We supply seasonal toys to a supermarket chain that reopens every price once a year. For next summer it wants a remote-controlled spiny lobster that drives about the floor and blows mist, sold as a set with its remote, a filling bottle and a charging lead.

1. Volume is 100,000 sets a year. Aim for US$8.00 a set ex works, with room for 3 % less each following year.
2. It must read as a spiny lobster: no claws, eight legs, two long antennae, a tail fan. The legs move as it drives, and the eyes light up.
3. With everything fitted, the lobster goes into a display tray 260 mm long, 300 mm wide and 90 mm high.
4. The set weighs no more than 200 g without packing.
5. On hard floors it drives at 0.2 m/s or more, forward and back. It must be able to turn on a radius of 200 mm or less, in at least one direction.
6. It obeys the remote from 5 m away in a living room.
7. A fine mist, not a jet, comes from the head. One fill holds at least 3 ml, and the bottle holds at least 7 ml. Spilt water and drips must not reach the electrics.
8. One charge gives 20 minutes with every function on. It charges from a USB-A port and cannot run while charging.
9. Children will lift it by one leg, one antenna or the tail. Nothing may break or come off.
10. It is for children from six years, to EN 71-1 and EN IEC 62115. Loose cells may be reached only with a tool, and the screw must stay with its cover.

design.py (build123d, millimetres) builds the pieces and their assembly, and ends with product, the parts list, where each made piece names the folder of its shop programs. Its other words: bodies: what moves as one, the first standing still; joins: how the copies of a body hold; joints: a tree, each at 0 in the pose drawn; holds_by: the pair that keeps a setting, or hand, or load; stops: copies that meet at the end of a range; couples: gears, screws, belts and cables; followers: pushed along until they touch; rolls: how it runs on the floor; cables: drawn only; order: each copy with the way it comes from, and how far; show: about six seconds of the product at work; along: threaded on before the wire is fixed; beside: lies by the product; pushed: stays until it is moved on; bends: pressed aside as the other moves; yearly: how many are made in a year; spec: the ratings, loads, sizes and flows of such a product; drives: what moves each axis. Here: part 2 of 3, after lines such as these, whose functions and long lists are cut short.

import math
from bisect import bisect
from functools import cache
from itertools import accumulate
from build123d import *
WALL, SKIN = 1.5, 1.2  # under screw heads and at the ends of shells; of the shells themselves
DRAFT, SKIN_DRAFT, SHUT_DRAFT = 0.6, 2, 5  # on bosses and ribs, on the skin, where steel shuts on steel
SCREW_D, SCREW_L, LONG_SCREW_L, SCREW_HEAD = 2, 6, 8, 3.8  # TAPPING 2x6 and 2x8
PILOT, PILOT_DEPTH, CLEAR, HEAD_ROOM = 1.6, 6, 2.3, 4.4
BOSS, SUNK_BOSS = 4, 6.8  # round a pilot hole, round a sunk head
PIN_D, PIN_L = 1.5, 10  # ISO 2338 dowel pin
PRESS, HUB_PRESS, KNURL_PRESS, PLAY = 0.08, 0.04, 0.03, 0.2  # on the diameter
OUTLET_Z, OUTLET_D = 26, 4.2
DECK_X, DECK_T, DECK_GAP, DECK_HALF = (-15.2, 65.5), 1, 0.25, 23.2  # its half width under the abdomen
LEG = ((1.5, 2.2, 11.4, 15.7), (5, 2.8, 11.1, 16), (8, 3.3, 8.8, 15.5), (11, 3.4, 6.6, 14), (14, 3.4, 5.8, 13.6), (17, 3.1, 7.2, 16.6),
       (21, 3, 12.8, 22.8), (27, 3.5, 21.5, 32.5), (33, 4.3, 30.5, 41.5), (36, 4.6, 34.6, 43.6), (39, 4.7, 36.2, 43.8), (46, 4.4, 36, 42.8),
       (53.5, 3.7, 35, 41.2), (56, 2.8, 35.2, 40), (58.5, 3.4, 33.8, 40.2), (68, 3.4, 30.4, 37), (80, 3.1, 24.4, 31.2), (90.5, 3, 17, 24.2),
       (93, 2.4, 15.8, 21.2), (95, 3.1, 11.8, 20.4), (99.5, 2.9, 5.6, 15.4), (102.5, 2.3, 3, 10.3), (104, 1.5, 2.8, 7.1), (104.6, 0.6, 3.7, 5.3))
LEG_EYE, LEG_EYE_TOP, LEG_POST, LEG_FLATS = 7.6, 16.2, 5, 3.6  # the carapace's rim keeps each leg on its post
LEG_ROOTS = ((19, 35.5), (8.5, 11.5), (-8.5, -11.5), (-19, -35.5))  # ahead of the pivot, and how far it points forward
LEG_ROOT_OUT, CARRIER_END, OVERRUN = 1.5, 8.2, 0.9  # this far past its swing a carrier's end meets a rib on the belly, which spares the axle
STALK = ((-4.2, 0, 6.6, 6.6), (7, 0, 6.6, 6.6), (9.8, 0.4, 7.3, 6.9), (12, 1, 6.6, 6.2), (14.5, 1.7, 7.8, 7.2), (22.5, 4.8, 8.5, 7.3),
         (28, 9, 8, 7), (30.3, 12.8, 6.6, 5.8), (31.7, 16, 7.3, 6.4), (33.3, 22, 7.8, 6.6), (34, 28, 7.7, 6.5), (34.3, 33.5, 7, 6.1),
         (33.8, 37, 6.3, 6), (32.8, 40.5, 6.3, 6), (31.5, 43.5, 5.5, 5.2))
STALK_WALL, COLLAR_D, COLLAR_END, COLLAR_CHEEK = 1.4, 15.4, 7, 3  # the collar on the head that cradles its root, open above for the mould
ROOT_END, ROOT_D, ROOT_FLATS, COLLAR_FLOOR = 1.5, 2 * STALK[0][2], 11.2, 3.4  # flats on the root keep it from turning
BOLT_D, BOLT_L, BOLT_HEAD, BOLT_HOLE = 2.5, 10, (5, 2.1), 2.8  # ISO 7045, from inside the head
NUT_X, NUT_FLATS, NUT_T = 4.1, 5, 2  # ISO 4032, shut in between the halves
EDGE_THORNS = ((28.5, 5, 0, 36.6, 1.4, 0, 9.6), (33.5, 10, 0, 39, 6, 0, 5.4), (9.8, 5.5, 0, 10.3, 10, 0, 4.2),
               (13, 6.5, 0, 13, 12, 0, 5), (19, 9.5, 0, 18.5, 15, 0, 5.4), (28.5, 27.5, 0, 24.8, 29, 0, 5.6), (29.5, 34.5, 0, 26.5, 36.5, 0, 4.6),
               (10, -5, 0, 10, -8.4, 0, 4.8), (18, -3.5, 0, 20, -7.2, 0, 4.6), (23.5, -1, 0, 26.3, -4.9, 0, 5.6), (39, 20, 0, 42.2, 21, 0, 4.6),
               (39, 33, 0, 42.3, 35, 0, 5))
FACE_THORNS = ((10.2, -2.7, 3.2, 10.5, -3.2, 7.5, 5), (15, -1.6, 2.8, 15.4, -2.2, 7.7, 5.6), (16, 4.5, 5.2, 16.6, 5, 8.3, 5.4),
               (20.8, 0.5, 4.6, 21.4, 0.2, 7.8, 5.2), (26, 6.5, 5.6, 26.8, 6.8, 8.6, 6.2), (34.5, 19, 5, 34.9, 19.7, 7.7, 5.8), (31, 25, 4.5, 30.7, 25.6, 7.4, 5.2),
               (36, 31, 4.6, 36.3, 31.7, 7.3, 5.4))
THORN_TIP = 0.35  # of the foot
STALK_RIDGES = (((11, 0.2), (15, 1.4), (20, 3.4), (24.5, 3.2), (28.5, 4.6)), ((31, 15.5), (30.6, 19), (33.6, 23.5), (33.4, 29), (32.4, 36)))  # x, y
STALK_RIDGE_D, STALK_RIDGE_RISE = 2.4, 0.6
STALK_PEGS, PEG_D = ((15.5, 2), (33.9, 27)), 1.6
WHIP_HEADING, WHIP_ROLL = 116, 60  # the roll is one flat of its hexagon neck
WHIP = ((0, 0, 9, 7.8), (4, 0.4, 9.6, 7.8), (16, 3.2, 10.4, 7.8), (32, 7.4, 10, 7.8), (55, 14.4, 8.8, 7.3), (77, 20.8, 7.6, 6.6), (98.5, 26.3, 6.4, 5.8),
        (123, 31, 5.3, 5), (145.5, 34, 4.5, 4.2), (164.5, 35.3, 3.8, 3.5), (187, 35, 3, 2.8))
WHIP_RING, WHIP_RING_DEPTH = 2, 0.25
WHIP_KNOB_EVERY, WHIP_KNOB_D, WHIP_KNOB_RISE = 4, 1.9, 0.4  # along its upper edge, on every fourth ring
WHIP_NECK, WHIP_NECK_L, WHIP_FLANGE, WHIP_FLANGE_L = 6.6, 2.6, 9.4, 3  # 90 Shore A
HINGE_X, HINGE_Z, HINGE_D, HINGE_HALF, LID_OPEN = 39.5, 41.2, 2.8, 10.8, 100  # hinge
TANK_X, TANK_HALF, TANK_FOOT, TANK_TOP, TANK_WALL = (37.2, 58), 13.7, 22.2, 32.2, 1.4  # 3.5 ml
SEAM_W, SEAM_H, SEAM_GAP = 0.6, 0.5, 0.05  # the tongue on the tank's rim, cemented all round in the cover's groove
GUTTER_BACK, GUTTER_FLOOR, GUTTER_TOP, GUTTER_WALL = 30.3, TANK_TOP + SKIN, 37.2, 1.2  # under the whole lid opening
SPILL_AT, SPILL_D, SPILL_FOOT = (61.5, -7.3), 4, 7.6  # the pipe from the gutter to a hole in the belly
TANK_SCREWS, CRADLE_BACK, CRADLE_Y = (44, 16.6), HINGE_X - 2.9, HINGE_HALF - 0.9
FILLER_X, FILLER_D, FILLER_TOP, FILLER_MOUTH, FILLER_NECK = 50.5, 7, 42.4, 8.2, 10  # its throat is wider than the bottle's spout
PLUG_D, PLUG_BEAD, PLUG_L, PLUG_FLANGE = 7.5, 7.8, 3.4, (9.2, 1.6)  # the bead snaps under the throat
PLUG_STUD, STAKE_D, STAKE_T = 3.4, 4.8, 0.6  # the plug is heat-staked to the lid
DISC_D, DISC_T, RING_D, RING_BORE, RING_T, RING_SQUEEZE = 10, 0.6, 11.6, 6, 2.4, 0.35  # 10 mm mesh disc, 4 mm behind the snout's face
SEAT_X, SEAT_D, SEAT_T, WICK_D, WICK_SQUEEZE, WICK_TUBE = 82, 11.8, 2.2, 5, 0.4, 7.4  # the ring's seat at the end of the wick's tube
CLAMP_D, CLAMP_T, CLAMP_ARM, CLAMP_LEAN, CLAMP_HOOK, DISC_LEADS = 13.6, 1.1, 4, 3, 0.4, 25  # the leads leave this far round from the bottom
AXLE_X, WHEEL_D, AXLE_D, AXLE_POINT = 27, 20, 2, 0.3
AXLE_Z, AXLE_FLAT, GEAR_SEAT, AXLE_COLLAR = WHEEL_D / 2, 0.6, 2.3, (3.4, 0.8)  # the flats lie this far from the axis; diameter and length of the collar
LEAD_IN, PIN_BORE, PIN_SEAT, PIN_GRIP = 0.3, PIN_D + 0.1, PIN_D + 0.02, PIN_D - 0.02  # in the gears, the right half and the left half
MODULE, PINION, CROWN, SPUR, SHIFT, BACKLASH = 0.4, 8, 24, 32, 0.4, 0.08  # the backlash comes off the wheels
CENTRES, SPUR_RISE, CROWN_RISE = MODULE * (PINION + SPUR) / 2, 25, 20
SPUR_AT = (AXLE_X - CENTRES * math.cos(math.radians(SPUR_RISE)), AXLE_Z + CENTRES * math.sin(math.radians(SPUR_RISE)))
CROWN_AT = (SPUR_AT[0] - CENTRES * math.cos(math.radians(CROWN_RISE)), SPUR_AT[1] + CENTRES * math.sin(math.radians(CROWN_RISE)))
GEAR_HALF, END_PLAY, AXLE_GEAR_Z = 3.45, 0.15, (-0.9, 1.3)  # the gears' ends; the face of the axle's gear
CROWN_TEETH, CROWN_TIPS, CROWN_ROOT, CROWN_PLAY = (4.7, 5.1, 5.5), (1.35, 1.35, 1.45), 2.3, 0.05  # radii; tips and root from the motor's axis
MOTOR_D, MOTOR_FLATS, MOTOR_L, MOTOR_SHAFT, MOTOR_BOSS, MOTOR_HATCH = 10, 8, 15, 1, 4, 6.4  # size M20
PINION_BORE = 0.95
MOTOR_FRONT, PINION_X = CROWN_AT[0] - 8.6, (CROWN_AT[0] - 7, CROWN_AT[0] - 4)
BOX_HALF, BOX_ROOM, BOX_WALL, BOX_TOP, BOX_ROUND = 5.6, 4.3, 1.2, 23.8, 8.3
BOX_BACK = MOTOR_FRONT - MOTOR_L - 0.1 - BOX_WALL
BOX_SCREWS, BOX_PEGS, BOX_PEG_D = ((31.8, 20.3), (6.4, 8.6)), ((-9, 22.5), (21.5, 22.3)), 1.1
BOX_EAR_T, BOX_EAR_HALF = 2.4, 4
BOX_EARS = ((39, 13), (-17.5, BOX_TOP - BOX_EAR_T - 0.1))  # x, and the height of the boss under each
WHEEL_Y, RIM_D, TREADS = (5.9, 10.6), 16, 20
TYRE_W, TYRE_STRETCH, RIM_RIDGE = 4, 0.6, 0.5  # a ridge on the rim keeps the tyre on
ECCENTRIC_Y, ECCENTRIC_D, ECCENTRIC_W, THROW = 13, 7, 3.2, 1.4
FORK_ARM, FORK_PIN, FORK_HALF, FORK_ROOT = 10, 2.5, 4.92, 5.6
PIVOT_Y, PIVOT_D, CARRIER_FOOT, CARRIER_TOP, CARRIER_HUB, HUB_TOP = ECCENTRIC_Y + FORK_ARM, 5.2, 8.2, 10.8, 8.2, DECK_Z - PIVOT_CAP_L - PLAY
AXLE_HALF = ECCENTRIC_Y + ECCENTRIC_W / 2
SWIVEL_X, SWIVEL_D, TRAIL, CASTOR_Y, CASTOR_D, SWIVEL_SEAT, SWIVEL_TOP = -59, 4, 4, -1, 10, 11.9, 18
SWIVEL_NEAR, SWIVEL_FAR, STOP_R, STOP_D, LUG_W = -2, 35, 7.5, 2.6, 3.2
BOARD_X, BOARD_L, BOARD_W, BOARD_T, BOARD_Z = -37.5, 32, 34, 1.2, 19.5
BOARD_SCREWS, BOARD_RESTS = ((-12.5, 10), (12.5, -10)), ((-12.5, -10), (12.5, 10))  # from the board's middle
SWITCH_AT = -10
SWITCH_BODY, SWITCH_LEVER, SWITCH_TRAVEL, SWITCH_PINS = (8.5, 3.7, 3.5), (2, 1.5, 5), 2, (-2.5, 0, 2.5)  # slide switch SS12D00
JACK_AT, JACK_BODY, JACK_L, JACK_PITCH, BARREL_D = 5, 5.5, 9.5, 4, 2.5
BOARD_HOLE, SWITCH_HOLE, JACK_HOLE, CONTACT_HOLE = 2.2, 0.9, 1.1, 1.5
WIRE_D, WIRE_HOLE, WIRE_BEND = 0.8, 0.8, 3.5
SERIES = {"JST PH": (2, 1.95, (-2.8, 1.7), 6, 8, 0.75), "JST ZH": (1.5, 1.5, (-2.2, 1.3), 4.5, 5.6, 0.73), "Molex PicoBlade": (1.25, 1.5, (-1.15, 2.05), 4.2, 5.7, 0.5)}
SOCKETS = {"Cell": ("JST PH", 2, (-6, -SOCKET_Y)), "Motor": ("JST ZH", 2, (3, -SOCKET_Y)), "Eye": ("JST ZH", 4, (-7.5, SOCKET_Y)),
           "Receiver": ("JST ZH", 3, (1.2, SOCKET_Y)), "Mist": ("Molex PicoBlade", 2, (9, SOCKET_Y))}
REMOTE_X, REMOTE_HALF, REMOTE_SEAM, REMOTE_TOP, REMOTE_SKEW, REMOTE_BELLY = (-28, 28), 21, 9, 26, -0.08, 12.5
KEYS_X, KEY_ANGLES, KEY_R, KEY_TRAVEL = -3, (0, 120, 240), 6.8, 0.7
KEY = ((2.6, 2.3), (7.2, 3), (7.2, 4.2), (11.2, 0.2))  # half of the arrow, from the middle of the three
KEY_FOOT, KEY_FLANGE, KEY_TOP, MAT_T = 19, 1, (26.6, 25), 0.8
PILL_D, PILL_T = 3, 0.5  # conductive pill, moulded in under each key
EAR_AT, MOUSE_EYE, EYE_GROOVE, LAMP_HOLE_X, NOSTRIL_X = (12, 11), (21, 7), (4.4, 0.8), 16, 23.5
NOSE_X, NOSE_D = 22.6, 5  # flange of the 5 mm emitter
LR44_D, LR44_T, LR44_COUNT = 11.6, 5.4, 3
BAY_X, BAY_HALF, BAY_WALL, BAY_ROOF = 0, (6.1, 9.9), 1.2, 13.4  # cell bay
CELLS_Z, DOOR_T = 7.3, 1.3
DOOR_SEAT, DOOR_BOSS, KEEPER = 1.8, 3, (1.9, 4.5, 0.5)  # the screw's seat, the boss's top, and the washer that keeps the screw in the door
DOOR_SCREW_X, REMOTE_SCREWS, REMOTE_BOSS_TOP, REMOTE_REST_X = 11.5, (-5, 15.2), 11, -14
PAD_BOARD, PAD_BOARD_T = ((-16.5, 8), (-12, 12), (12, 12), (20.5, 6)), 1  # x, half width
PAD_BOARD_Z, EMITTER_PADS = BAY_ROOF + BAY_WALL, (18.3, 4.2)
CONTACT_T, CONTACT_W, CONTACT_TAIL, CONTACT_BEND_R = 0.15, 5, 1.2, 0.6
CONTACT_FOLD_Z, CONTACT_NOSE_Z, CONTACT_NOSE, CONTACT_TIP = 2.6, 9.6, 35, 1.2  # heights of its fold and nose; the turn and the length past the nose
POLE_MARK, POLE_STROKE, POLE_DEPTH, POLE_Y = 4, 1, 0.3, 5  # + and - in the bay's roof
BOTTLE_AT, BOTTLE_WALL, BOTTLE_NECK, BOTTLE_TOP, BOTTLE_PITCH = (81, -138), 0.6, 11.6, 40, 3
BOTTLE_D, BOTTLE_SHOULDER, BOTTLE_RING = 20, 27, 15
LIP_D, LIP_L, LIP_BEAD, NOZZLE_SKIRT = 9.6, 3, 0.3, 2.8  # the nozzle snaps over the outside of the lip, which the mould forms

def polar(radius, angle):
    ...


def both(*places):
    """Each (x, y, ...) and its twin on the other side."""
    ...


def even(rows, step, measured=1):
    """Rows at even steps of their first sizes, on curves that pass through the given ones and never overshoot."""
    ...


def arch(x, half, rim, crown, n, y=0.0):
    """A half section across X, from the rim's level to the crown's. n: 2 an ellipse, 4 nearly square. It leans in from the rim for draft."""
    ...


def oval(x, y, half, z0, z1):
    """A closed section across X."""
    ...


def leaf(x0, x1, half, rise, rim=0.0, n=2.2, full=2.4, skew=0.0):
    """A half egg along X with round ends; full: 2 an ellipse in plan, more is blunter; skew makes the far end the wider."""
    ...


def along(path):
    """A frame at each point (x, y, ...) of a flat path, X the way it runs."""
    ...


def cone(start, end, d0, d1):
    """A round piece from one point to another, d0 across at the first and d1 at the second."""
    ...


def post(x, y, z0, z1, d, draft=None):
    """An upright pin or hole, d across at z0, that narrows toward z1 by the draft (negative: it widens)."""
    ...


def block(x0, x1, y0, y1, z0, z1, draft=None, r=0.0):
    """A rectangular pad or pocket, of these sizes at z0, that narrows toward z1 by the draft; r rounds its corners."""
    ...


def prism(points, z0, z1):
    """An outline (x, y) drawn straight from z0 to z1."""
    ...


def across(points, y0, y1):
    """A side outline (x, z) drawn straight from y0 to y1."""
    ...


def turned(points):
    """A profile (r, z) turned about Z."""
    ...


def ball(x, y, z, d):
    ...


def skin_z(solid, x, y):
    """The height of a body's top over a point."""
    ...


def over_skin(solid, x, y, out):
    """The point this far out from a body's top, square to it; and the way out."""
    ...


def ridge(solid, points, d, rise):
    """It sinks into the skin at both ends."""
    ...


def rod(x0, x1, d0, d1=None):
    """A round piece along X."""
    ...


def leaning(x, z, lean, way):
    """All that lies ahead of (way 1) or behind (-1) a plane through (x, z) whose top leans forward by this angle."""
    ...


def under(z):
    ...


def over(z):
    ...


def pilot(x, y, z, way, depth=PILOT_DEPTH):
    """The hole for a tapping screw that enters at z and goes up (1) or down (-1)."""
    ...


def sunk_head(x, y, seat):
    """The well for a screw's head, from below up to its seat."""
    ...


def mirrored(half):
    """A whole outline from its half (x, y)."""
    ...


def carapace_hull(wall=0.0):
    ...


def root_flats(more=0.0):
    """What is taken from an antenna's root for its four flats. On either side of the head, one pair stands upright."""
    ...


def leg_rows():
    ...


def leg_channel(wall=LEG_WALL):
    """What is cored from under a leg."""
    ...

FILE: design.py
def keyed_post(z0, z1, more=0.0):
    """A leg's post on its carrier: round, with a lead-in, and a flat on each side."""
    r, flat = (LEG_POST + more) / 2, (LEG_FLATS + more) / 2
    between_flats = Rot(0, 0, 90) * across([(-flat, z0), (flat, z0), (flat, z1 - 0.7), (flat - 0.35, z1), (0.35 - flat, z1), (-flat, z1 - 0.7)], -9, 9)
    return turned([(0, z0), (r, z0), (r, z1 - 0.7), (r - 0.35, z1), (0, z1)]) & between_flats


@cache
def make_leg():
    middle = (LEG[0][2] + LEG[0][3]) / 2
    with BuildPart() as leg:
        add(Solid.make_loft([oval(x, 0, half, z0, z1) for x, half, z0, z1 in leg_rows()]))
        add(leg_channel(), mode=Mode.SUBTRACT)
        add([post(0, 0, middle, z, LEG_EYE, 1.5) for z in (CARRIER_TOP, LEG_EYE_TOP)])
        add(keyed_post(CARRIER_TOP - 1, LEG_EYE_TOP + 1), mode=Mode.SUBTRACT)
    return leg.part


def hexagon(x0, x1, corners):
    """A hexagon along X with two corners in the XY plane."""
    return Solid.extrude(Face(Wire.make_polygon([(x0, *polar(corners / 2, 60 * k)) for k in range(6)])), (x1 - x0, 0, 0))


def nut_pocket():
    """With the way for the bolt, and the hollow behind the rib that backs the nut."""
    back = NUT_X + NUT_T + 0.1
    return [hexagon(NUT_X, back, (NUT_FLATS + 0.1) / math.cos(math.radians(30))), rod(ROOT_END - 1, back + 2, BOLT_HOLE), rod(back + 1.2, back + 4.5, 7.4, 9)]


WHIP_SOCKET = Location((*STALK[-1][:2], 0), (0, 0, WHIP_HEADING))


def stalk_loft(sections, wall, foot):
    """Through (frame, row); both ends lean in for draft. With wall: the room in it."""
    leans = [DRAFT, *[0] * (len(sections) - 2), -DRAFT]
    wires = [frame * Rot(0, lean, 0) * arch(0, half - wall, foot, high - wall, 2) for lean, (frame, (_, _, half, high)) in zip(leans, sections)]
    return Solid.make_loft(wires, ruled=wall > 0)


@cache
def stalk_half():
    """One of the two hollow halves of an antenna's stalk, open toward -Z."""
    rows = even(STALK, 1.9, 2)
    frames = [*along(rows)[:-1], WHIP_SOCKET]
    skin = stalk_loft(list(zip(frames, rows)), 0, -0.2)
    with BuildPart() as stalk:
        add(skin)
        add([cone(ends[:3], ends[3:], d, d * THORN_TIP) for *ends, d in EDGE_THORNS + FACE_THORNS])
        add([ridge(skin, line, STALK_RIDGE_D, STALK_RIDGE_RISE) for line in STALK_RIDGES])
        add([under(0), leaning(ROOT_END, 0, DRAFT, -1)], mode=Mode.SUBTRACT)
        add(root_flats(), mode=Mode.SUBTRACT)
        add(stalk_loft(list(zip(frames, rows))[7:-4], STALK_WALL, -0.5), mode=Mode.SUBTRACT)
        add(nut_pocket(), mode=Mode.SUBTRACT)
        flange = Solid.make_cylinder(WHIP_FLANGE / 2 + 0.1, WHIP_FLANGE_L + 2, Plane((1 - WHIP_NECK_L, 0, 0), (0, 0, -1), (-1, 0, 0)))
        add(WHIP_SOCKET * (flange & block(-WHIP_NECK_L - WHIP_FLANGE_L - 0.3, -WHIP_NECK_L, -9, 9, -1, 9)), mode=Mode.SUBTRACT)
        add(WHIP_SOCKET * hexagon(-WHIP_NECK_L - 1, 1, WHIP_NECK), mode=Mode.SUBTRACT)
        add([post(x, y, 0, 6, PEG_D + 2, -DRAFT) for x, y in STALK_PEGS])
    return stalk.part


@cache
def make_stalk_peg_half():
    with BuildPart() as half:
        add(stalk_half())
        add([post(x, y, 1, -2, PEG_D, 0) for x, y in STALK_PEGS])
    return half.part


@cache
def make_stalk_hole_half():
    with BuildPart() as half:
        add(stalk_half().mirror(Plane.XY))
        add([post(x, y, 1, -3, PEG_D + 0.1, 0) for x, y in STALK_PEGS], mode=Mode.SUBTRACT)
    return half.part


@cache
def make_whip():
    rows = even(WHIP, WHIP_RING / 2, 2)
    frames = [Location(), *along(rows)[1:]]
    sunk = [1 - 2 * WHIP_RING_DEPTH * (k % 2) / WHIP[0][3] for k in range(len(rows) - 1)] + [0.55]
    section = Plane((0, 0, 0), x_dir=(0, 1, 0), z_dir=(1, 0, 0))
    with BuildPart() as whip:
        add(Solid.make_loft([frame * Wire.make_ellipse(f * wide / 2, f * thick / 2, section) for frame, f, (_, _, wide, thick) in zip(frames, sunk, rows)], ruled=True))
        knobs = list(zip(frames, rows))[2 * WHIP_KNOB_EVERY:-WHIP_KNOB_EVERY:2 * WHIP_KNOB_EVERY]
        add([frame * ball(0, WHIP_KNOB_D / 2 - WHIP_KNOB_RISE - wide / 2, 0, WHIP_KNOB_D) for frame, (_, _, wide, _) in knobs])
        add([hexagon(-WHIP_NECK_L - 1, 0.5, WHIP_NECK + PRESS), cone((-WHIP_NECK_L - 0.1, 0, 0), (-WHIP_NECK_L - WHIP_FLANGE_L, 0, 0), WHIP_FLANGE, WHIP_FLANGE - 0.6)])
    return whip.part


# ---------------------------------------------------------------- drive
# Gears and gearbox lie flat as drawn: X is the lobster's, Y its height, and Z points to its right.


def tooth_half(teeth, shift, r):
    """Half the angle that an involute tooth fills at this radius, in radians, without backlash."""
    pitch, angle = MODULE * teeth / 2, math.radians(20)
    roll = math.acos(min(pitch * math.cos(angle) / r, 1))
    return MODULE * (math.pi / 2 + 2 * shift * math.tan(angle)) / (2 * pitch) + math.tan(angle) - angle - math.tan(roll) + roll


def toothed(teeth, shift, addendum, dedendum, backlash):
    """An involute wheel's outline, a tooth on +X."""
    pitch = MODULE * teeth / 2
    base, root, tip = pitch * math.cos(math.radians(20)), pitch + MODULE * (shift - dedendum), pitch + MODULE * (shift + addendum)
    low = max(base, root + 0.05)
    flank = [(r, math.degrees(tooth_half(teeth, shift, r) - backlash / (2 * pitch))) for r in (low, (low + tip) / 2, tip)]
    edges = []
    for k in range(teeth):
        rise, fall = ([polar(r, 360 * k / teeth + way * a) for r, a in flank] for way in (-1, 1))
        feet = [polar(root, 360 * n / teeth + way * flank[0][1]) for n, way in ((k, -1), (k, 1), (k + 1, -1))]
        edges += [Edge.make_line(feet[0], rise[0]), Edge.make_three_point_arc(*rise), Edge.make_line(rise[2], fall[2]),
                  Edge.make_three_point_arc(*fall[::-1]), Edge.make_line(fall[0], feet[1]), Edge.make_line(feet[1], feet[2])]
    return Face(Wire(edges))


def pinion_teeth(z0, z1):
    return Solid.extrude(Pos(0, 0, z0) * toothed(PINION, SHIFT, 0.95, 1.4, 0), (0, 0, z1 - z0))


def spur_teeth(z0, z1):
    return Solid.extrude(Pos(0, 0, z0) * toothed(SPUR, -SHIFT, 1.15, 1.25, BACKLASH), (0, 0, z1 - z0))


def lead_in(d, z, way):
    """The chamfer at the mouth of a bore that goes up (1) or down (-1) from z."""
    return cone((0, 0, z - way * 0.1), (0, 0, z + way * (LEAD_IN + 0.1)), d + 2 * LEAD_IN + 0.2, d - 0.2)


def crown_section(r, tip):
    """A crown tooth at this radius: the rack that rolls on the motor's pinion there."""
    rolling = r * PINION / CROWN
    slope = math.tan(math.acos(MODULE * PINION / 2 * math.cos(math.radians(20)) / rolling))
    half = rolling * (math.pi / PINION - tooth_half(PINION, SHIFT, rolling)) - BACKLASH / 2
    knee = rolling + 0.2
    side = [(half + (tip - rolling) * slope, tip), (half + 0.2 * slope, knee), (half + 0.2 * slope + (CROWN_ROOT + 0.1 - knee) * 0.25, CROWN_ROOT + 0.1)]
    return Wire.make_polygon([*((r, y, z) for y, z in side), *((r, -y, z) for y, z in side[::-1])])


def make_motor_pinion():
    length = PINION_X[1] - PINION_X[0]
    with BuildPart() as pinion:
        add(pinion_teeth(0, length))
        Cylinder(PINION_BORE / 2, 3 * length, mode=Mode.SUBTRACT)
    return pinion.part


def make_crown_gear():
    """Its mesh pushes it against the right half's boss."""
    with BuildPart() as gear:
        add([post(0, 0, CROWN_ROOT, GEAR_HALF - 0.15, 2 * CROWN_TEETH[-1] + 0.3), post(0, 0, CROWN_ROOT, GEAR_HALF + END_PLAY - CROWN_PLAY, 3.4, 0)])
        tooth = Solid.make_loft([crown_section(r, tip) for r, tip in zip(CROWN_TEETH, CROWN_TIPS)], ruled=True)
        with PolarLocations(0, CROWN):
            add(tooth)
        add(Rot(0, 0, -CROWN_RISE) * pinion_teeth(-GEAR_HALF, CROWN_ROOT + 0.1))
        Cylinder(PIN_BORE / 2, 20, mode=Mode.SUBTRACT)
    return gear.part


def make_middle_gear():
    with BuildPart() as gear:
        add([Rot(0, 0, 180 - CROWN_RISE + 180 / SPUR) * spur_teeth(-GEAR_HALF + 0.15, -1.3), post(0, 0, -GEAR_HALF, -2, 3.4, 0)])
        add(Rot(0, 0, -SPUR_RISE) * pinion_teeth(-1.4, GEAR_HALF))
        Cylinder(PIN_BORE / 2, 20, mode=Mode.SUBTRACT)
    return gear.part


def make_axle_gear():
    """Pressed over the axle's knurl, up to its collar."""
    end, bore = GEAR_HALF - AXLE_COLLAR[1], GEAR_SEAT - KNURL_PRESS
    with BuildPart() as gear:
        add([Rot(0, 0, 180 - SPUR_RISE + 180 / SPUR) * spur_teeth(*AXLE_GEAR_Z), post(0, 0, 1, end, 4.8)])
        Cylinder(bore / 2, 20, mode=Mode.SUBTRACT)
        add(lead_in(bore, end, -1), mode=Mode.SUBTRACT)
    return gear.part


def box_outline(inset):
    """The gearbox from the side, this far inside its skin."""
    r, back, top, floor = BOX_ROUND - inset, BOX_BACK + inset, BOX_TOP - inset, CROWN_AT[1] - MOTOR_D / 2 - 0.05 - BOX_WALL + inset
    low, knee, slope = (AXLE_X + polar(r, 250)[0], AXLE_Z + polar(r, 250)[1]), BOX_SCREWS[1][0] - 3.4 + inset, 5.1 + inset
    corners = [(AXLE_X + r, AXLE_Z), (AXLE_X + r, top), (back, top), (back, floor), (knee, floor), (knee, slope), (AXLE_X - 8, slope), low]
    round_end = Edge.make_three_point_arc(low, (AXLE_X + polar(r, 300)[0], AXLE_Z + polar(r, 300)[1]), corners[0])
    return Wire([*(Edge.make_line(a, b) for a, b in zip(corners, corners[1:])), round_end])


@cache
def gearbox_half():
    """The right half, open toward -Z, before its screw holes."""
    motor_z, less = CROWN_AT[1], BOX_HALF * math.tan(math.radians(DRAFT))
    with BuildPart() as half:
        add(Solid.make_loft([box_outline(0), Pos(0, 0, BOX_HALF) * box_outline(less)], ruled=True))
        for x, z in BOX_EARS:  # each half has half of both ears
            add(block(min(x - 2.8, AXLE_X + BOX_ROUND - 0.5), max(x + 2.8, BOX_BACK + 0.5), z, z + BOX_EAR_T, 0, BOX_EAR_HALF))
        with BuildPart(mode=Mode.SUBTRACT):
            add(Solid.make_loft([Pos(0, 0, -1) * box_outline(BOX_WALL), Pos(0, 0, BOX_ROOM) * box_outline(BOX_WALL + less)], ruled=True))
            add([post(x, y, -2, BOX_HALF, SUNK_BOSS - 0.3, -DRAFT) for x, y in BOX_SCREWS], mode=Mode.SUBTRACT)
            add([post(x, y, GEAR_HALF + END_PLAY, BOX_HALF, d, 0) for (x, y), d in ((CROWN_AT, 3.6), (SPUR_AT, 3.6), ((AXLE_X, AXLE_Z), 4.6))], mode=Mode.SUBTRACT)
            add([block(MOTOR_FRONT, MOTOR_FRONT + BOX_WALL, 0, BOX_TOP, -2, BOX_HALF, -DRAFT),  # bulkhead ahead of the motor
                 block(BOX_BACK, MOTOR_FRONT + 0.5, motor_z + MOTOR_D / 2 + 0.1, BOX_TOP, -2, BOX_HALF, -DRAFT),
                 block(BOX_BACK, MOTOR_FRONT + 0.5, 0, BOX_TOP, MOTOR_FLATS / 2 + 0.05, BOX_HALF, 0),
                 post(*BOX_PEGS[1], -2, BOX_HALF, 2.9, -DRAFT)], mode=Mode.SUBTRACT)
        add([cone((x0, motor_z, 0), (x1, motor_z, 0), d, d)
             for x0, x1, d in ((MOTOR_FRONT - 1, MOTOR_FRONT + 2, MOTOR_BOSS + 0.1), (BOX_BACK - 1, BOX_BACK + 2, MOTOR_HATCH))], mode=Mode.SUBTRACT)
        add([cone((x, z - 1, 0), (x, z + 3, 0), CLEAR, CLEAR) for x, z in BOX_EARS], mode=Mode.SUBTRACT)
        add(post(AXLE_X, AXLE_Z, 0, 9, AXLE_D + 0.1, 0), mode=Mode.SUBTRACT)
    return half.part


def make_gearbox_right():
    with BuildPart() as half:
        add(gearbox_half())
        add([post(x, y, WALL, 9, HEAD_ROOM - 0.2, -DRAFT) for x, y in BOX_SCREWS] + [post(x, y, -1, 9, CLEAR, 0) for x, y in BOX_SCREWS], mode=Mode.SUBTRACT)
        with BuildSketch():  # the pins' seats; one is a slot toward the other, for the scatter between the halves
            with Locations(SPUR_AT):
                Circle(PIN_SEAT / 2)
            with Locations(CROWN_AT):
                SlotCenterToCenter(PLAY, PIN_SEAT, rotation=-CROWN_RISE)
        extrude(amount=PIN_L / 2 + 0.05, mode=Mode.SUBTRACT)
        add([Pos(x, y) * lead_in(PIN_D, GEAR_HALF + END_PLAY, 1) for x, y in (CROWN_AT, SPUR_AT)], mode=Mode.SUBTRACT)
        add([post(x, y, -1, 2.5, BOX_PEG_D + more, 0) for (x, y), more in zip(BOX_PEGS, (0.3, 0.15))], mode=Mode.SUBTRACT)
    return half.part


def make_gearbox_left():
    with BuildPart() as half:
        add(gearbox_half().mirror(Plane.XY))
        add([post(x, y, 1, -9, PILOT, 0) for x, y in BOX_SCREWS], mode=Mode.SUBTRACT)
        add([post(x, y, 0, -PIN_L / 2, PIN_GRIP, 0) for x, y in (CROWN_AT, SPUR_AT)], mode=Mode.SUBTRACT)
        add([post(x, y, -1, 2, BOX_PEG_D, 0) for x, y in BOX_PEGS])
    return half.part


def axle_profile():
    r, seat, collar, start, step = AXLE_D / 2, GEAR_SEAT / 2, AXLE_COLLAR[0] / 2, AXLE_GEAR_Z[0], GEAR_HALF - AXLE_COLLAR[1]
    return [(0, -AXLE_HALF), (r - AXLE_POINT, -AXLE_HALF), (r, AXLE_POINT - AXLE_HALF), (r, start - 0.2), (seat, start + 0.1), (seat, step), (collar, step),
            (collar, GEAR_HALF), (r, GEAR_HALF), (r, AXLE_HALF - AXLE_POINT), (r - AXLE_POINT, AXLE_HALF), (0, AXLE_HALF)]


def make_axle():
    """A collar and a knurled seat for its gear. The flat on each end drives the wheel and clocks the eccentric, and its shoulder stops both."""
    with BuildPart() as axle:
        add(turned(axle_profile()))
        add([block(-2, 2, AXLE_FLAT, 2, end * WHEEL_Y[0], end * (AXLE_HALF + 1), 0) for end in (1, -1)], mode=Mode.SUBTRACT)
    return axle.part


def flatted_bore():
    """Tight on the axle's end."""
    return post(0, 0, -10, 10, AXLE_D - HUB_PRESS, 0).cut(block(-2, 2, AXLE_FLAT, 2, -11, 11, 0))


def rim_ridge(r, z):
    """The ridge round a rim of radius r, at this height."""
    return [(r, z - 0.9), (r + RIM_RIDGE, z - 0.3), (r + RIM_RIDGE, z + 0.3), (r, z + 0.9)]


def make_wheel():
    width, r = WHEEL_Y[1] - WHEEL_Y[0], RIM_D / 2
    with BuildPart() as wheel:
        add(turned([(0, 0), (2.3, 0), (2.3, 0.2), (r - 0.03, 0.2), *rim_ridge(r, width - TYRE_W / 2), (r - 0.03, width), (r - 1.2, width),
                    (r - 1.3, 1.6), (2.4, 1.6), (2.3, width), (0, width)]))
        add([flatted_bore(), lead_in(AXLE_D, 0, 1).cut(block(-2, 2, AXLE_FLAT, 2, -1, 1, 0))], mode=Mode.SUBTRACT)  # the flat's end stays square
    return wheel.part


def make_tyre():
    bore = (RIM_D - TYRE_STRETCH) / 2
    with BuildPart() as tyre:
        with BuildSketch():
            Circle(WHEEL_D / 2)
            with PolarLocations(WHEEL_D / 2 + 0.2, TREADS, 180 / TREADS):
                Circle(0.55, mode=Mode.SUBTRACT)
        extrude(amount=TYRE_W)
        add(turned([(0, 0), (bore, 0), *rim_ridge(bore, TYRE_W / 2), (bore, TYRE_W), (0, TYRE_W)]), mode=Mode.SUBTRACT)
    return tyre.part


def make_eccentric():
    reach = ECCENTRIC_Y - WHEEL_Y[1]
    with BuildPart() as eccentric:
        add([post(THROW, 0, -ECCENTRIC_W / 2, ECCENTRIC_W / 2, ECCENTRIC_D, 0), post(0, 0, -reach, 0, 3.8, 0)])
        add([flatted_bore(), lead_in(AXLE_D, -reach, 1)], mode=Mode.SUBTRACT)
    return eccentric.part


def make_leg_carrier():
    """The left one, about its pivot; turned half round it is the right one."""
    with BuildPart() as carrier:
        with BuildSketch(Plane.XY.offset(CARRIER_FOOT)):
            with Locations((0, LEG_ROOT_OUT)):
                SlotCenterToCenter(2 * LEG_ROOTS[0][0], LEG_EYE - 0.4)
            with Locations(*((x, LEG_ROOT_OUT) for x, _ in (LEG_ROOTS[0], LEG_ROOTS[-1]))):
                Circle(CARRIER_END / 2)
            Circle(CARRIER_HUB / 2 + 0.6)
            with Locations((FORK_HALF, -FORK_ARM / 2), (-FORK_HALF, -FORK_ARM / 2)):
                SlotCenterToCenter(FORK_ARM, FORK_PIN - 0.4, rotation=90)
            for side in (1, -1):  # each arm widens to its root
                Polygon(*[(side * FORK_HALF, 0), (side * FORK_HALF, -FORK_ARM), (side * (FORK_HALF + FORK_ROOT), 0)][::side], align=None)
        extrude(amount=CARRIER_TOP - CARRIER_FOOT)
        add([post(x, -FORK_ARM, CARRIER_FOOT, AXLE_Z + THROW + 0.8, FORK_PIN, 0) for x in (FORK_HALF, -FORK_HALF)])
        add(post(0, 0, CARRIER_TOP, HUB_TOP, CARRIER_HUB))
        add([Location((x, LEG_ROOT_OUT, 0), (0, 0, 90 - ahead)) * keyed_post(CARRIER_TOP, LEG_EYE_TOP - 0.2, PRESS) for x, ahead in LEG_ROOTS])
        add([post(0, 0, CARRIER_FOOT, HUB_TOP, PIVOT_D + PLAY), lead_in(PIVOT_D + PLAY, CARRIER_FOOT, 1)], mode=Mode.SUBTRACT)
    return carrier.part


def make_tail_fork():
    """About its swivel; the wheel trails toward -X."""
    foot, top, half = CASTOR_D + 0.4, SWIVEL_SEAT - 0.1, PIN_L / 2
    with BuildPart() as fork:
        add([block(-TRAIL - 3, 2.5, CASTOR_Y - half, CASTOR_Y + half, foot, top, 0, 1.5), block(0, STOP_R + 1.2, -LUG_W / 2, LUG_W / 2, foot, top, 0)])
        for y0, y1 in ((-half + 0.1, 1.8 - half), (half - 1.8, half - 0.1)):  # cheeks
            add(block(-TRAIL - 2, -TRAIL + 3, CASTOR_Y + y0, CASTOR_Y + y1, foot, CASTOR_D / 2 - 2.4))
        add(post(0, 0, top, SWIVEL_TOP, SWIVEL_D + 0.1))
        add([pilot(0, 0, SWIVEL_TOP, -1), tail_pin_hole()], mode=Mode.SUBTRACT)
    return fork.part


def tail_pin_hole(reach=PIN_L):
    return cone((-TRAIL, CASTOR_Y - PIN_L, CASTOR_D / 2), (-TRAIL, CASTOR_Y + reach, CASTOR_D / 2), PIN_D - KNURL_PRESS, PIN_D - KNURL_PRESS)


def tail_pin_profile():
    r, head = PIN_D / 2, PIN_L - 0.1
    return [(0, 0), (r - 0.3, 0), (r, 0.3), (r, head), (r + 0.5, head), (r + 0.5, head + 0.5), (0, head + 0.5)]


def make_tail_pin():
    """Knurled under its head."""
    with BuildPart() as pin:
        add(turned(tail_pin_profile()))
    return pin.part


def make_tail_wheel():
    r, hub = CASTOR_D / 2, PIN_L / 2 - 2
    with BuildPart() as wheel:
        add(turned(mirrored([((PIN_D + PLAY) / 2, hub), (2.2, hub), (2.3, 1.4), (r - 0.8, 1.4), (r - 0.2, 0.8), (r, 0.1)])))
    return wheel.part


# ---------------------------------------------------------------- mist unit


def tank_block(inset, z0, z1, draft=DRAFT, back=TANK_X[0]):
    """The tank's outline, so far inside its skin."""
    return block(back + inset, TANK_X[1] - inset, inset - TANK_HALF, TANK_HALF - inset, z0, z1, draft, 2.6 - inset)


def tank_room():
    return tank_block(TANK_WALL, TANK_TOP, TANK_FOOT + SKIN)


def wick_bore():
    return Pos(0, 0, OUTLET_Z) * rod(TANK_X[1] - TANK_WALL - 0.5, SEAT_X, WICK_D, WICK_D + 0.5)


def tank_tongue(more=0.0):
    """With more: the groove for it, which holds the cement."""
    inset, top = (TANK_WALL - SEAM_W) / 2 - more, TANK_TOP + SEAM_H + more
    return tank_block(inset, TANK_TOP, top, SHUT_DRAFT).cut(tank_block(TANK_WALL - inset, TANK_TOP, top, -SHUT_DRAFT))


@cache
def make_tank():
    """A tub whose only seam lies above the water. A tube leads the wick to the disc's seat behind the snout."""
    with BuildPart() as tank:
        add([tank_block(0, OUTLET_Z, z) for z in (TANK_FOOT, TANK_TOP)])
        with Locations((0, 0, OUTLET_Z)):
            add([rod(TANK_X[1] - 1, SEAT_X - 1, WICK_TUBE), rod(SEAT_X - SEAT_T, SEAT_X, SEAT_D)])
        add([tank_room(), wick_bore()], mode=Mode.SUBTRACT)
        add(tank_tongue())
    return tank.part


def gutter(inset, z0, z1, draft):
    """The tray on the tank's cover, with a bay round the spill pipe."""
    (x, y), r = SPILL_AT, SPILL_D / 2 + GUTTER_WALL + 0.05 - inset
    return [tank_block(inset, z0, z1, draft, GUTTER_BACK), block(x - 9, x + r, y - r, y + r, z0, z1, draft, r - 0.2)]


def filler_bore():
    """A funnel, the throat, and the wider bore that the plug's bead snaps into."""
    r, wide, foot = FILLER_D / 2, PLUG_BEAD / 2, TANK_TOP - FILLER_TOP
    return Pos(FILLER_X, 0, FILLER_TOP) * turned([(0, 0), (FILLER_MOUTH / 2, 0), (r, -1), (r, -1.6), (wide, -2.7), (wide + 0.1, foot), (0, foot)])

@cache
def make_tank_cover():
    """Cemented on the tank; its ears screw to the carapace. It carries the filler and the lid's cradles, in a gutter that leads spilt water out under the belly."""
    x, y = TANK_SCREWS
    with BuildPart() as cover:
        with BuildSketch(Plane.XY.offset(TANK_TOP)):
            with Locations((x, 0)):
                SlotCenterToCenter(2 * y, 5.4, rotation=90)
            with Locations((x, y), (x, -y)):
                Circle(CLEAR / 2, mode=Mode.SUBTRACT)
        extrude(amount=GUTTER_FLOOR - TANK_TOP)
        add([tray & carapace_hull(SKIN + DECK_GAP) for tray in gutter(0, TANK_TOP, GUTTER_TOP, DRAFT)])
        add(gutter(GUTTER_WALL, GUTTER_FLOOR, GUTTER_TOP + 1, -DRAFT), mode=Mode.SUBTRACT)
        add([post(FILLER_X, 0, FILLER_TOP, GUTTER_FLOOR, FILLER_NECK, -DRAFT), post(*SPILL_AT, TANK_TOP, SPILL_FOOT, SPILL_D + 2.1)])
        for y in (CRADLE_Y, -CRADLE_Y):
            add(block(CRADLE_BACK, HINGE_X + 2.7, y - 0.9, y + 0.9, GUTTER_FLOOR, HINGE_Z + 0.6))
            add(block(HINGE_X, HINGE_X + 5.4, y - 0.9, y + 0.9, GUTTER_FLOOR, HINGE_Z - 0.3))  # backs the cradle when the lid is pushed against its stop
        add([cone((HINGE_X, -20, HINGE_Z), (HINGE_X, 20, HINGE_Z), HINGE_D + PLAY, HINGE_D + PLAY),
             block(HINGE_X - (HINGE_D + PLAY) / 2, HINGE_X + (HINGE_D + PLAY) / 2, -20, 20, HINGE_Z, HINGE_Z + 2, 0)], mode=Mode.SUBTRACT)
        add(tank_block(TANK_WALL + 0.1, TANK_TOP, TANK_TOP - 1, 8).cut(tank_block(TANK_WALL + 1.1, TANK_TOP, TANK_TOP - 1, -DRAFT)))  # locates it in the tub
        add([tank_tongue(SEAM_GAP), filler_bore(), post(*SPILL_AT, GUTTER_FLOOR, SPILL_FOOT, SPILL_D)], mode=Mode.SUBTRACT)
        # Two notches let the air out even if the bottle is pressed on the filler
        add(block(FILLER_X - 0.6, FILLER_X + 0.6, -FILLER_NECK / 2 - 1, FILLER_NECK / 2 + 1, FILLER_TOP - 0.6, FILLER_TOP + 1, -SHUT_DRAFT), mode=Mode.SUBTRACT)
    return cover.part


def make_filler_plug():
    """From its shoulder down. It seals in the filler's throat and its bead holds the lid shut; a groove too fine for water lets air in."""
    r, bead, bore, (flange, thick) = PLUG_D / 2, PLUG_BEAD / 2, PLUG_STUD / 2 - 0.1, PLUG_FLANGE
    with BuildPart() as plug:
        add(turned([(bore, thick), (flange / 2, thick), (flange / 2, 0), (r, 0), (r, -2.2), (bead, -2.6), (r - 0.5, -PLUG_L), (bore, -PLUG_L)]))
        add(block(-flange, 0.4 - r, -0.15, 0.15, -PLUG_L, 0.3, 0), mode=Mode.SUBTRACT)
    return plug.part


def make_disc_ring():
    """Grips the disc's rim in a groove."""
    r, bore, seat = RING_D / 2, RING_BORE / 2, (RING_T - DISC_T) / 2
    with BuildPart() as ring:
        add(turned([(bore, 0), (r, 0), (r, RING_T), (bore + 0.6, RING_T), (bore + 0.6, seat + DISC_T), (DISC_D / 2, seat + DISC_T), (DISC_D / 2, seat), (bore, seat)]))
        add(Rot(0, 0, DISC_LEADS) * block(bore + 1.2, r + 1, -1, 1, seat, RING_T, 0), mode=Mode.SUBTRACT)  # the disc's potted leads, clear of its drips
    return ring.part


def round_clamp(solid):
    """At each of the clamp's three arms; one is on top."""
    return [Rot(0, 0, angle) * solid for angle in (60, 180, 300)]


def clamp_windows():
    """The steel that forms each hook comes through these."""
    return round_clamp(block(SEAT_D / 2 - 0.8, CLAMP_D, -CLAMP_ARM / 2, CLAMP_ARM / 2, -SEAT_T, 9, -CLAMP_LEAN) & post(0, 0, -SEAT_T, 9, SEAT_D + 0.05, -DRAFT))


def make_disc_clamp():
    """An open ring that squeezes the disc's ring on its seat and hooks behind that; Z along the jet."""
    r, hook, deep, tip = CLAMP_D / 2, SEAT_D / 2 - CLAMP_HOOK, RING_T - RING_SQUEEZE, -SEAT_T - 1.4
    arms = turned([(hook, deep), (r - 0.05, deep), (r - 0.11, tip), (SEAT_D / 2 + 0.1, tip), (hook, -SEAT_T - 0.3)])
    narrow, wide = (CLAMP_ARM / 2 - 0.05 + (z + SEAT_T) * math.tan(math.radians(CLAMP_LEAN)) for z in (tip - 1, deep + 1))
    with BuildPart() as clamp:
        add(turned([(RING_BORE / 2 + 0.6, deep), (r, deep), (r, deep + CLAMP_T), (RING_BORE / 2 + 1.1, deep + CLAMP_T)]))
        add(round_clamp(arms & Rot(0, 0, -90) * across([(-narrow, tip - 1), (narrow, tip - 1), (wide, deep + 1), (-wide, deep + 1)], 0, CLAMP_D)))
        add(clamp_windows(), mode=Mode.SUBTRACT)
    return clamp.part


# ---------------------------------------------------------------- boards


def socket_pins(name):
    series, poles, (x, y) = SOCKETS[name]
    return [(x + k * SERIES[series][0], y) for k in range(poles)]


def board_holes():
    """The main board's holes: x, y, diameter."""
    switch = [(SWITCH_AT, y, SWITCH_HOLE) for y in SWITCH_PINS]
    return [*((x, y, BOARD_HOLE) for x, y in BOARD_SCREWS), *switch, *((JACK_AT, k * JACK_PITCH / 2, JACK_HOLE) for k in (-1, 1)),
            *((*pin, SERIES[series][-1]) for name, (series, *_) in SOCKETS.items() for pin in socket_pins(name))]


def make_main_board():
    with BuildPart() as board:
        with BuildSketch():
            RectangleRounded(BOARD_L, BOARD_W, 2)
            for x, y, d in board_holes():
                with Locations((x, y)):
                    Circle(d / 2, mode=Mode.SUBTRACT)
        extrude(amount=BOARD_T)
    return board.part


CONTACT_Y = BAY_HALF[1] - CONTACT_T / 2


def make_remote_board():
    with BuildPart() as board:
        with BuildSketch():
            Polygon(*mirrored(PAD_BOARD)[::-1], align=None)
            with Locations((DOOR_SCREW_X, 0), (REMOTE_REST_X, 0)):
                Circle(BOARD_HOLE / 2, mode=Mode.SUBTRACT)
            with Locations((BAY_X, CONTACT_Y), (BAY_X, -CONTACT_Y)):
                Circle(CONTACT_HOLE / 2, mode=Mode.SUBTRACT)
            with Locations(*both(EMITTER_PADS)):
                Circle(WIRE_HOLE / 2, mode=Mode.SUBTRACT)
        extrude(amount=PAD_BOARD_T)
    return board.part


# ---------------------------------------------------------------- the remote


def mouse(rise, wall=0.0):
    """The egg of the remote above (rise > 0) or below its seam. With wall: the room in it."""
    way = math.copysign(1, rise)
    past = way * (0.3 + wall / 3)
    return leaf(REMOTE_X[0] + wall, REMOTE_X[1] - wall, REMOTE_HALF - wall, rise - way * wall + past, REMOTE_SEAM - past, 2.2 if rise > 0 else 3, 2.15, REMOTE_SKEW)


def key_outline(more):
    (x0, y0), (x1, y1), (_, barb), (x2, y2) = KEY
    return mirrored([(x0 - more, y0 + more), (x1 - more, y1 + more), (x1 - more, barb + 2 * more), (x2 + 1.2 * more, y2 + more / 4)])


KEY_PLACES = [Location((KEYS_X, 0, 0), (0, 0, angle)) for angle in KEY_ANGLES]


def nose_seat():
    """Half in the top and half in the base: the emitter's bore, the groove for its flange and the way for its leads."""
    return [cone((x0, 0, REMOTE_SEAM), (x1, 0, REMOTE_SEAM), d, d)
            for x0, x1, d in ((NOSE_X + 1, 40, NOSE_D + 0.1), (NOSE_X - 0.05, NOSE_X + 1.05, NOSE_D + 1), (NOSE_X - 3, NOSE_X, 4))]


def mat_pin(more):
    return block(-0.7 - more, 0.7 + more, -1.3 - more, 1.3 + more, 0, MAT_T + 0.5, 0)


def make_remote_top():
    skin = mouse(REMOTE_TOP - REMOTE_SEAM)
    with BuildPart() as top:
        add(skin)
        for x, y in both(EAR_AT):  # a crescent each
            foot = Location((x, y, skin_z(skin, x, y) - 8), (0, 0, math.copysign(30, y)))
            add((foot * leaf(-5.6, 5, 7.6, 11.4, full=2)).cut(foot * post(5.6, 0, -1, 14, 9.4, -8)))
        add([ball(*over_skin(skin, x, y, -1.7)[0], 4.2) for x, y in both(MOUSE_EYE)] + [ball(NOSTRIL_X, 0, skin_z(skin, NOSTRIL_X, 0) - 1.3, 2.6)])
        for x, y in both(MOUSE_EYE):  # a ring round each eye
            (ring, width), (spot, normal) = EYE_GROOVE, over_skin(skin, x, y, 0)
            add(Solid.make_torus(ring / 2, width / 2, Plane(spot, z_dir=normal)), mode=Mode.SUBTRACT)
        add(under(REMOTE_SEAM), mode=Mode.SUBTRACT)
        with BuildPart(mode=Mode.SUBTRACT):
            add(mouse(REMOTE_TOP - REMOTE_SEAM, SKIN))
            add([post(x, y, REMOTE_BOSS_TOP, 30, BOSS, -DRAFT) for x, y in both(REMOTE_SCREWS)], mode=Mode.SUBTRACT)
            add([post(KEYS_X, 0, KEY_FOOT + KEY_FLANGE + 2.2, 30, 22, -SHUT_DRAFT), block(NOSE_X - 1.1, NOSE_X + 2.1, -4.3, 4.3, 5, 30, -1)], mode=Mode.SUBTRACT)
        add([post(KEYS_X, 0, PAD_BOARD_Z + PAD_BOARD_T + MAT_T, KEY_TOP[1] - 1, 3.4, -1),
             Pos(KEYS_X, 0, PAD_BOARD_Z + PAD_BOARD_T + 0.1) * mat_pin(0)])  # holds the key pad
        add([place * prism(key_outline(0.2), KEY_FOOT, 30) for place in KEY_PLACES], mode=Mode.SUBTRACT)
        add([post(LAMP_HOLE_X, 0, 16, 30, 3, -3), *nose_seat(), *(pilot(x, y, REMOTE_BOSS_TOP, 1) for x, y in both(REMOTE_SCREWS))], mode=Mode.SUBTRACT)
    return top.part


def cell_bay(more=0.0):
    x, y = BAY_HALF
    return block(BAY_X - x - more, BAY_X + x + more, -y - more, y + more, BAY_ROOF + more, -1, -DRAFT)


def door_outline(more):
    x, y = BAY_HALF[0] + 0.8 + more, BAY_HALF[1] + 0.8 + more
    return mirrored([(BAY_X - x, y), (BAY_X + x, y), (BAY_X + x, 3.2 + more), (DOOR_SCREW_X + 3 + more, 3.2 + more)])


def door_recess():
    """The door's seat, the well for its screw's boss, and the window for its tab."""
    back = BAY_X - BAY_HALF[0]
    return [prism(door_outline(0.15), -1, DOOR_T), post(DOOR_SCREW_X, 0, DOOR_BOSS + KEEPER[2], -1, 6.6, -DRAFT),
            block(back - 1.5, back + 1, -3.2, 3.2, -1, DOOR_T + 2.6, 0)]


def make_remote_base():
    with BuildPart() as base:
        add(mouse(-REMOTE_BELLY))
        add([under(0), over(REMOTE_SEAM)], mode=Mode.SUBTRACT)
        with BuildPart(mode=Mode.SUBTRACT):
            add(mouse(-REMOTE_BELLY, SKIN))
            add([under(DOOR_T), block(NOSE_X - 1.2, NOSE_X + 2.2, -4.3, 4.3, 12, 0, -DRAFT), prism(door_outline(1.2), 0, DOOR_T + 1.1)], mode=Mode.SUBTRACT)
            add([post(x, y, REMOTE_SEAM - 0.5, 0, SUNK_BOSS, -1) for x, y in both(REMOTE_SCREWS)], mode=Mode.SUBTRACT)
        add([cell_bay(BAY_WALL).cut(under(1)), post(DOOR_SCREW_X, 0, DOOR_BOSS + 1.7, 1, 8.8, -DRAFT), post(DOOR_SCREW_X, 0, PAD_BOARD_Z, DOOR_BOSS, BOSS + 0.2, -DRAFT)])
        add([post(REMOTE_REST_X, 0, PAD_BOARD_Z, 1, 3.4, -DRAFT), post(REMOTE_REST_X, 0, PAD_BOARD_Z, PAD_BOARD_Z + 1.4, 2, 0)])
        add([post(x, y, REMOTE_BOSS_TOP, REMOTE_SEAM - 1, SUNK_BOSS - 0.4, -DRAFT) for x, y in both(REMOTE_SCREWS)])
        add([cell_bay(), *door_recess(), *nose_seat(),
             pilot(DOOR_SCREW_X, 0, REMOTE_SEAM - PILOT_DEPTH, 1), pilot(DOOR_SCREW_X, 0, REMOTE_SEAM + PILOT_DEPTH, -1)], mode=Mode.SUBTRACT)
        add([sunk_head(x, y, REMOTE_BOSS_TOP - WALL) for x, y in both(REMOTE_SCREWS)] + [post(x, y, 5, 20, CLEAR, 0) for x, y in both(REMOTE_SCREWS)], mode=Mode.SUBTRACT)
        add([block(BAY_X - 1, BAY_X + 1, y - 0.5, y + 0.5, BAY_ROOF - 1, 20, 0) for y in (CONTACT_Y - 0.35, 0.35 - CONTACT_Y)], mode=Mode.SUBTRACT)
        strokes = ((POLE_Y, POLE_MARK, POLE_STROKE), (POLE_Y, POLE_STROKE, POLE_MARK), (-POLE_Y, POLE_MARK, POLE_STROKE))
        add([block(BAY_X - a / 2, BAY_X + a / 2, y - b / 2, y + b / 2, BAY_ROOF - 0.5, BAY_ROOF + POLE_DEPTH, 0) for y, a, b in strokes], mode=Mode.SUBTRACT)
        add(block(BAY_X - BAY_HALF[0] - 3.2, BAY_X - BAY_HALF[0] - 1.45, -3.2, 3.2, DOOR_T, DOOR_T + 2.6, 0), mode=Mode.SUBTRACT)
    return base.part


def make_cell_door():
    back = BAY_X - BAY_HALF[0]
    with BuildPart() as door:
        add(prism(door_outline(0), 0, DOOR_T))
        add(across([(back + 0.6, DOOR_T), (back + 0.6, DOOR_T + 1.2), (back - 2.6, DOOR_T + 1.2),
                    (back - 2.6, DOOR_T + 0.1), (back - 0.8, DOOR_T + 0.1), (back - 0.8, DOOR_T)], -2.9, 2.9))
        add(post(DOOR_SCREW_X, 0, DOOR_T, DOOR_BOSS, 6.2, 0))
        add([post(DOOR_SCREW_X, 0, -1, DOOR_SEAT, HEAD_ROOM - 0.2, 0), post(DOOR_SCREW_X, 0, 0, 5, CLEAR, 0)], mode=Mode.SUBTRACT)
    return door.part


def make_arrow_key():
    (x0, _), *_, (x1, _) = KEY
    with BuildPart() as key:
        sections = [Wire.make_polygon([(x, y, z) for x, y in key_outline(more)]) for z, more in ((KEY_FOOT + KEY_FLANGE + 1, 0), (28, -0.12))]
        add([Solid.make_loft(sections, ruled=True), block(x0 + 0.6, x1 - 0.7, -3.3, 3.3, KEY_FOOT + KEY_FLANGE + 2.1, KEY_FOOT + 2, 0, 1)])
        add(post(KEY_R, 0, KEY_FOOT + 2, KEY_FOOT, 3.6, 0))
        add(across([(x0 - 1, KEY_TOP[0]), (KEY_R, KEY_TOP[0] - 0.5), (x1 + 1, KEY_TOP[1]), (x1 + 1, 30), (x0 - 1, 30)], -9, 9), mode=Mode.SUBTRACT)
        add(post(KEY_R, 0, KEY_FOOT, KEY_TOP[1] - 0.6, 1.8), mode=Mode.SUBTRACT)
    return key.part


def key_dome(inside):
    """One dome of the key pad, or the hollow under it; the pip in its middle ends in a conductive pill."""
    top = KEY_FOOT - PAD_BOARD_Z - PAD_BOARD_T
    if inside:
        return turned([(0, KEY_TRAVEL + PILL_T), (PILL_D / 2, KEY_TRAVEL + PILL_T), (1.6, 2), (2, 2), (3.3, 0.7), (3.3, -1), (0, -1)])
    return turned([(0, 0), (4.1, 0), (4.1, MAT_T), (2.5, 2.3), (2.3, top), (0, top)])


def make_key_pad():
    with BuildPart() as pad:
        with BuildSketch():
            Circle(4.5)
            with PolarLocations(KEY_R, len(KEY_ANGLES)):
                Circle(4.7)
        extrude(amount=MAT_T)
        add(mat_pin(0.05), mode=Mode.SUBTRACT)
        with PolarLocations(KEY_R, len(KEY_ANGLES)):
            add(key_dome(False))
            add(key_dome(True), mode=Mode.SUBTRACT)
    return pad.part


CONTACT_SHOULDER = PAD_BOARD_Z + PAD_BOARD_T + 1 - BAY_ROOF  # the length of its solder tail
# How far its tongue leans from the wall, so that the nose meets cells of the greatest height
CONTACT_SLOPE = math.degrees(math.atan2(BAY_HALF[1] - LR44_COUNT * LR44_T / 2 - 2 * (CONTACT_BEND_R + CONTACT_T), CONTACT_NOSE_Z - CONTACT_FOLD_Z))


def contact_legs():
    """The straight lengths of a contact: down the wall from its tail, up from the fold, and past the nose."""
    return PAD_BOARD_Z + PAD_BOARD_T + 1 - CONTACT_FOLD_Z, CONTACT_NOSE_Z - CONTACT_FOLD_Z, CONTACT_TIP


def make_cell_contact():
    """Its back lies on z = 0 and runs from the tail at x = 0; the tongue is folded back over it, so that the cells press it on the wall."""
    back, tongue, tip = contact_legs()
    r = CONTACT_BEND_R + CONTACT_T / 2
    with BuildPart() as contact:
        with BuildSketch(Plane.XZ):
            with BuildLine() as middle:
                edge = Line((0, CONTACT_T / 2), (back, CONTACT_T / 2))
                for angle, length in ((180 - CONTACT_SLOPE, tongue), (CONTACT_NOSE, tip)):
                    arc = JernArc(edge @ 1, edge % 1, r, angle)
                    edge = Line(arc @ 1, arc @ 1 + (arc % 1) * length)
            trace(line_width=CONTACT_T)
        extrude(amount=CONTACT_W / 2, both=True)
        add([block(-1, CONTACT_SHOULDER, side * CONTACT_TAIL / 2, side * 9, -1, 1, 0) for side in (1, -1)], mode=Mode.SUBTRACT)
    return contact.part


# ---------------------------------------------------------------- the filling bottle


LIP_PROFILE = ((0, -1.75), (LIP_BEAD, -1.7), (LIP_BEAD, -1.3), (0, -0.5))  # its bead: how far out, and how far under the top


def bottle_skin(wall=0.0):
    r, neck, lip = BOTTLE_D / 2 - wall, BOTTLE_NECK / 2 - wall, LIP_D / 2 - wall
    with BuildPart(mode=Mode.PRIVATE) as skin:
        with BuildSketch(Plane.XZ) as profile:
            Polygon((0, wall), (r, wall), (r, BOTTLE_SHOULDER - 2 - wall / 2), (neck, BOTTLE_SHOULDER - wall),
                    (neck, BOTTLE_TOP - LIP_L - 0.6 - wall / 2), (lip, BOTTLE_TOP - LIP_L - wall / 2),
                    *((lip + more, BOTTLE_TOP + z) for more, z in LIP_PROFILE), (lip, BOTTLE_TOP + wall), (0, BOTTLE_TOP + wall), align=None)
            fillet([v for v in profile.vertices() if v.X > r - 0.1], 3.2 - wall)
        revolve(axis=Axis.Z)
        ring = BOTTLE_SHOULDER + 1.8
        add(turned([(0, ring - 1.6 + wall), (neck, ring - 1.6 + wall), (BOTTLE_RING / 2 - wall, ring - 0.6 + wall / 2),
                    (BOTTLE_RING / 2 - wall, ring + 0.6 - wall / 2), (neck, ring + 1.9 - wall), (0, ring + 1.9 - wall)]))
    return skin.part


def bottle_thread():
    turn = Edge.make_helix(BOTTLE_PITCH, BOTTLE_PITCH * 1.25, BOTTLE_NECK / 2, center=(0, 0, BOTTLE_TOP - 8.3))
    x, _, z = turn @ 0
    return Solid.sweep(Face(Wire.make_polygon([(x - 0.3, 0, z - 0.9), (x + 0.6, 0, z - 0.3), (x + 0.6, 0, z + 0.3), (x - 0.3, 0, z + 0.9)])), turn, is_frenet=True)


def make_bottle():
    skin, room = bottle_skin(), bottle_skin(BOTTLE_WALL)
    with BuildPart() as bottle:
        add([skin, bottle_thread()])
        add(room, mode=Mode.SUBTRACT)
    return bottle.part


def nozzle_bore():
    r = (LIP_D - PRESS) / 2
    return turned([(0, -NOZZLE_SKIRT), (r + LIP_BEAD, -NOZZLE_SKIRT), (r, -2.2), *((r + more, z) for more, z in LIP_PROFILE), (r, 0), (r - 1, 0), (r - 1.2, 0.6),
                   (2.2, 0.6), (1.4, 7.6), (0.5, 8), (0.5, 9.4), (0, 9.4)])


def make_bottle_nozzle():
    """From the bottle's lip. Its skirt seals on the lip's bead."""
    r = BOTTLE_NECK / 2
    with BuildPart() as nozzle:
        add(turned([(0, -NOZZLE_SKIRT), (r + 0.1, -NOZZLE_SKIRT), (r, 0.9), (r - 0.8, 1.7), (3.2, 1.7), (2.4, 8.4), (1.6, 9.4), (0, 9.4)]))
        add(nozzle_bore(), mode=Mode.SUBTRACT)
    return nozzle.part


# ---------------------------------------------------------------- bought parts


def make_screw(length=SCREW_L, head=SCREW_HEAD):
    """TAPPING 2; with a wider head, the washer-head screw."""
    with BuildPart() as screw:
        flange = [(head / 2, 0), (head / 2, 0.5), (SCREW_HEAD / 2, 0.5)] if head > SCREW_HEAD else [(head / 2, 0)]
        add(turned([(0, -length), (0.2, -length), (SCREW_D / 2, 1.6 - length), (SCREW_D / 2, 0), *flange, (SCREW_HEAD / 2, 0.96), (1.3, 1.66), (0, 1.66)]))
        add([block(-a, a, -b, b, 2, 0.9, 0) for a, b in ((1, 0.2), (0.2, 1))], mode=Mode.SUBTRACT)
    return screw.part


def make_stalk_bolt():
    r, (head, high) = BOLT_D / 2, BOLT_HEAD
    with BuildPart() as bolt:
        add(turned([(0, -BOLT_L), (r - 0.3, -BOLT_L), (r, 0.3 - BOLT_L), (r, 0), (head / 2, 0), (head / 2, high * 0.45), (head * 0.3, high), (0, high)]))
        add([block(-a, a, -b, b, high, high / 2, 0) for a, b in ((1.2, 0.25), (0.25, 1.2))], mode=Mode.SUBTRACT)
    return bolt.part


def make_stalk_nut():
    with BuildPart() as nut:
        with BuildSketch():
            RegularPolygon(NUT_FLATS / 2, 6, major_radius=False)
            Circle(BOLT_D / 2, mode=Mode.SUBTRACT)
        extrude(amount=NUT_T)
    return nut.part


def plug_block(name, inset, z0, z1):
    """The outline of a socket, from its pin 1, so far inside its skin."""
    series, poles, _ = SOCKETS[name]
    pitch, end, (y0, y1), *_ = SERIES[series]
    return block(inset - end, (poles - 1) * pitch + end - inset, y0 + inset, y1 - inset, z0, z1, 0)


def plug_key(name, play, z0, z1):
    """The rib on a plug, and the slot for it in its socket's wall."""
    series, poles, _ = SOCKETS[name]
    pitch, _, (y0, _), *_ = SERIES[series]
    middle = (poles - 1) * pitch / 2
    return block(middle - 0.4 - play, middle + 0.4 + play, y0 - play, y0 + 1, z0, z1, 0)
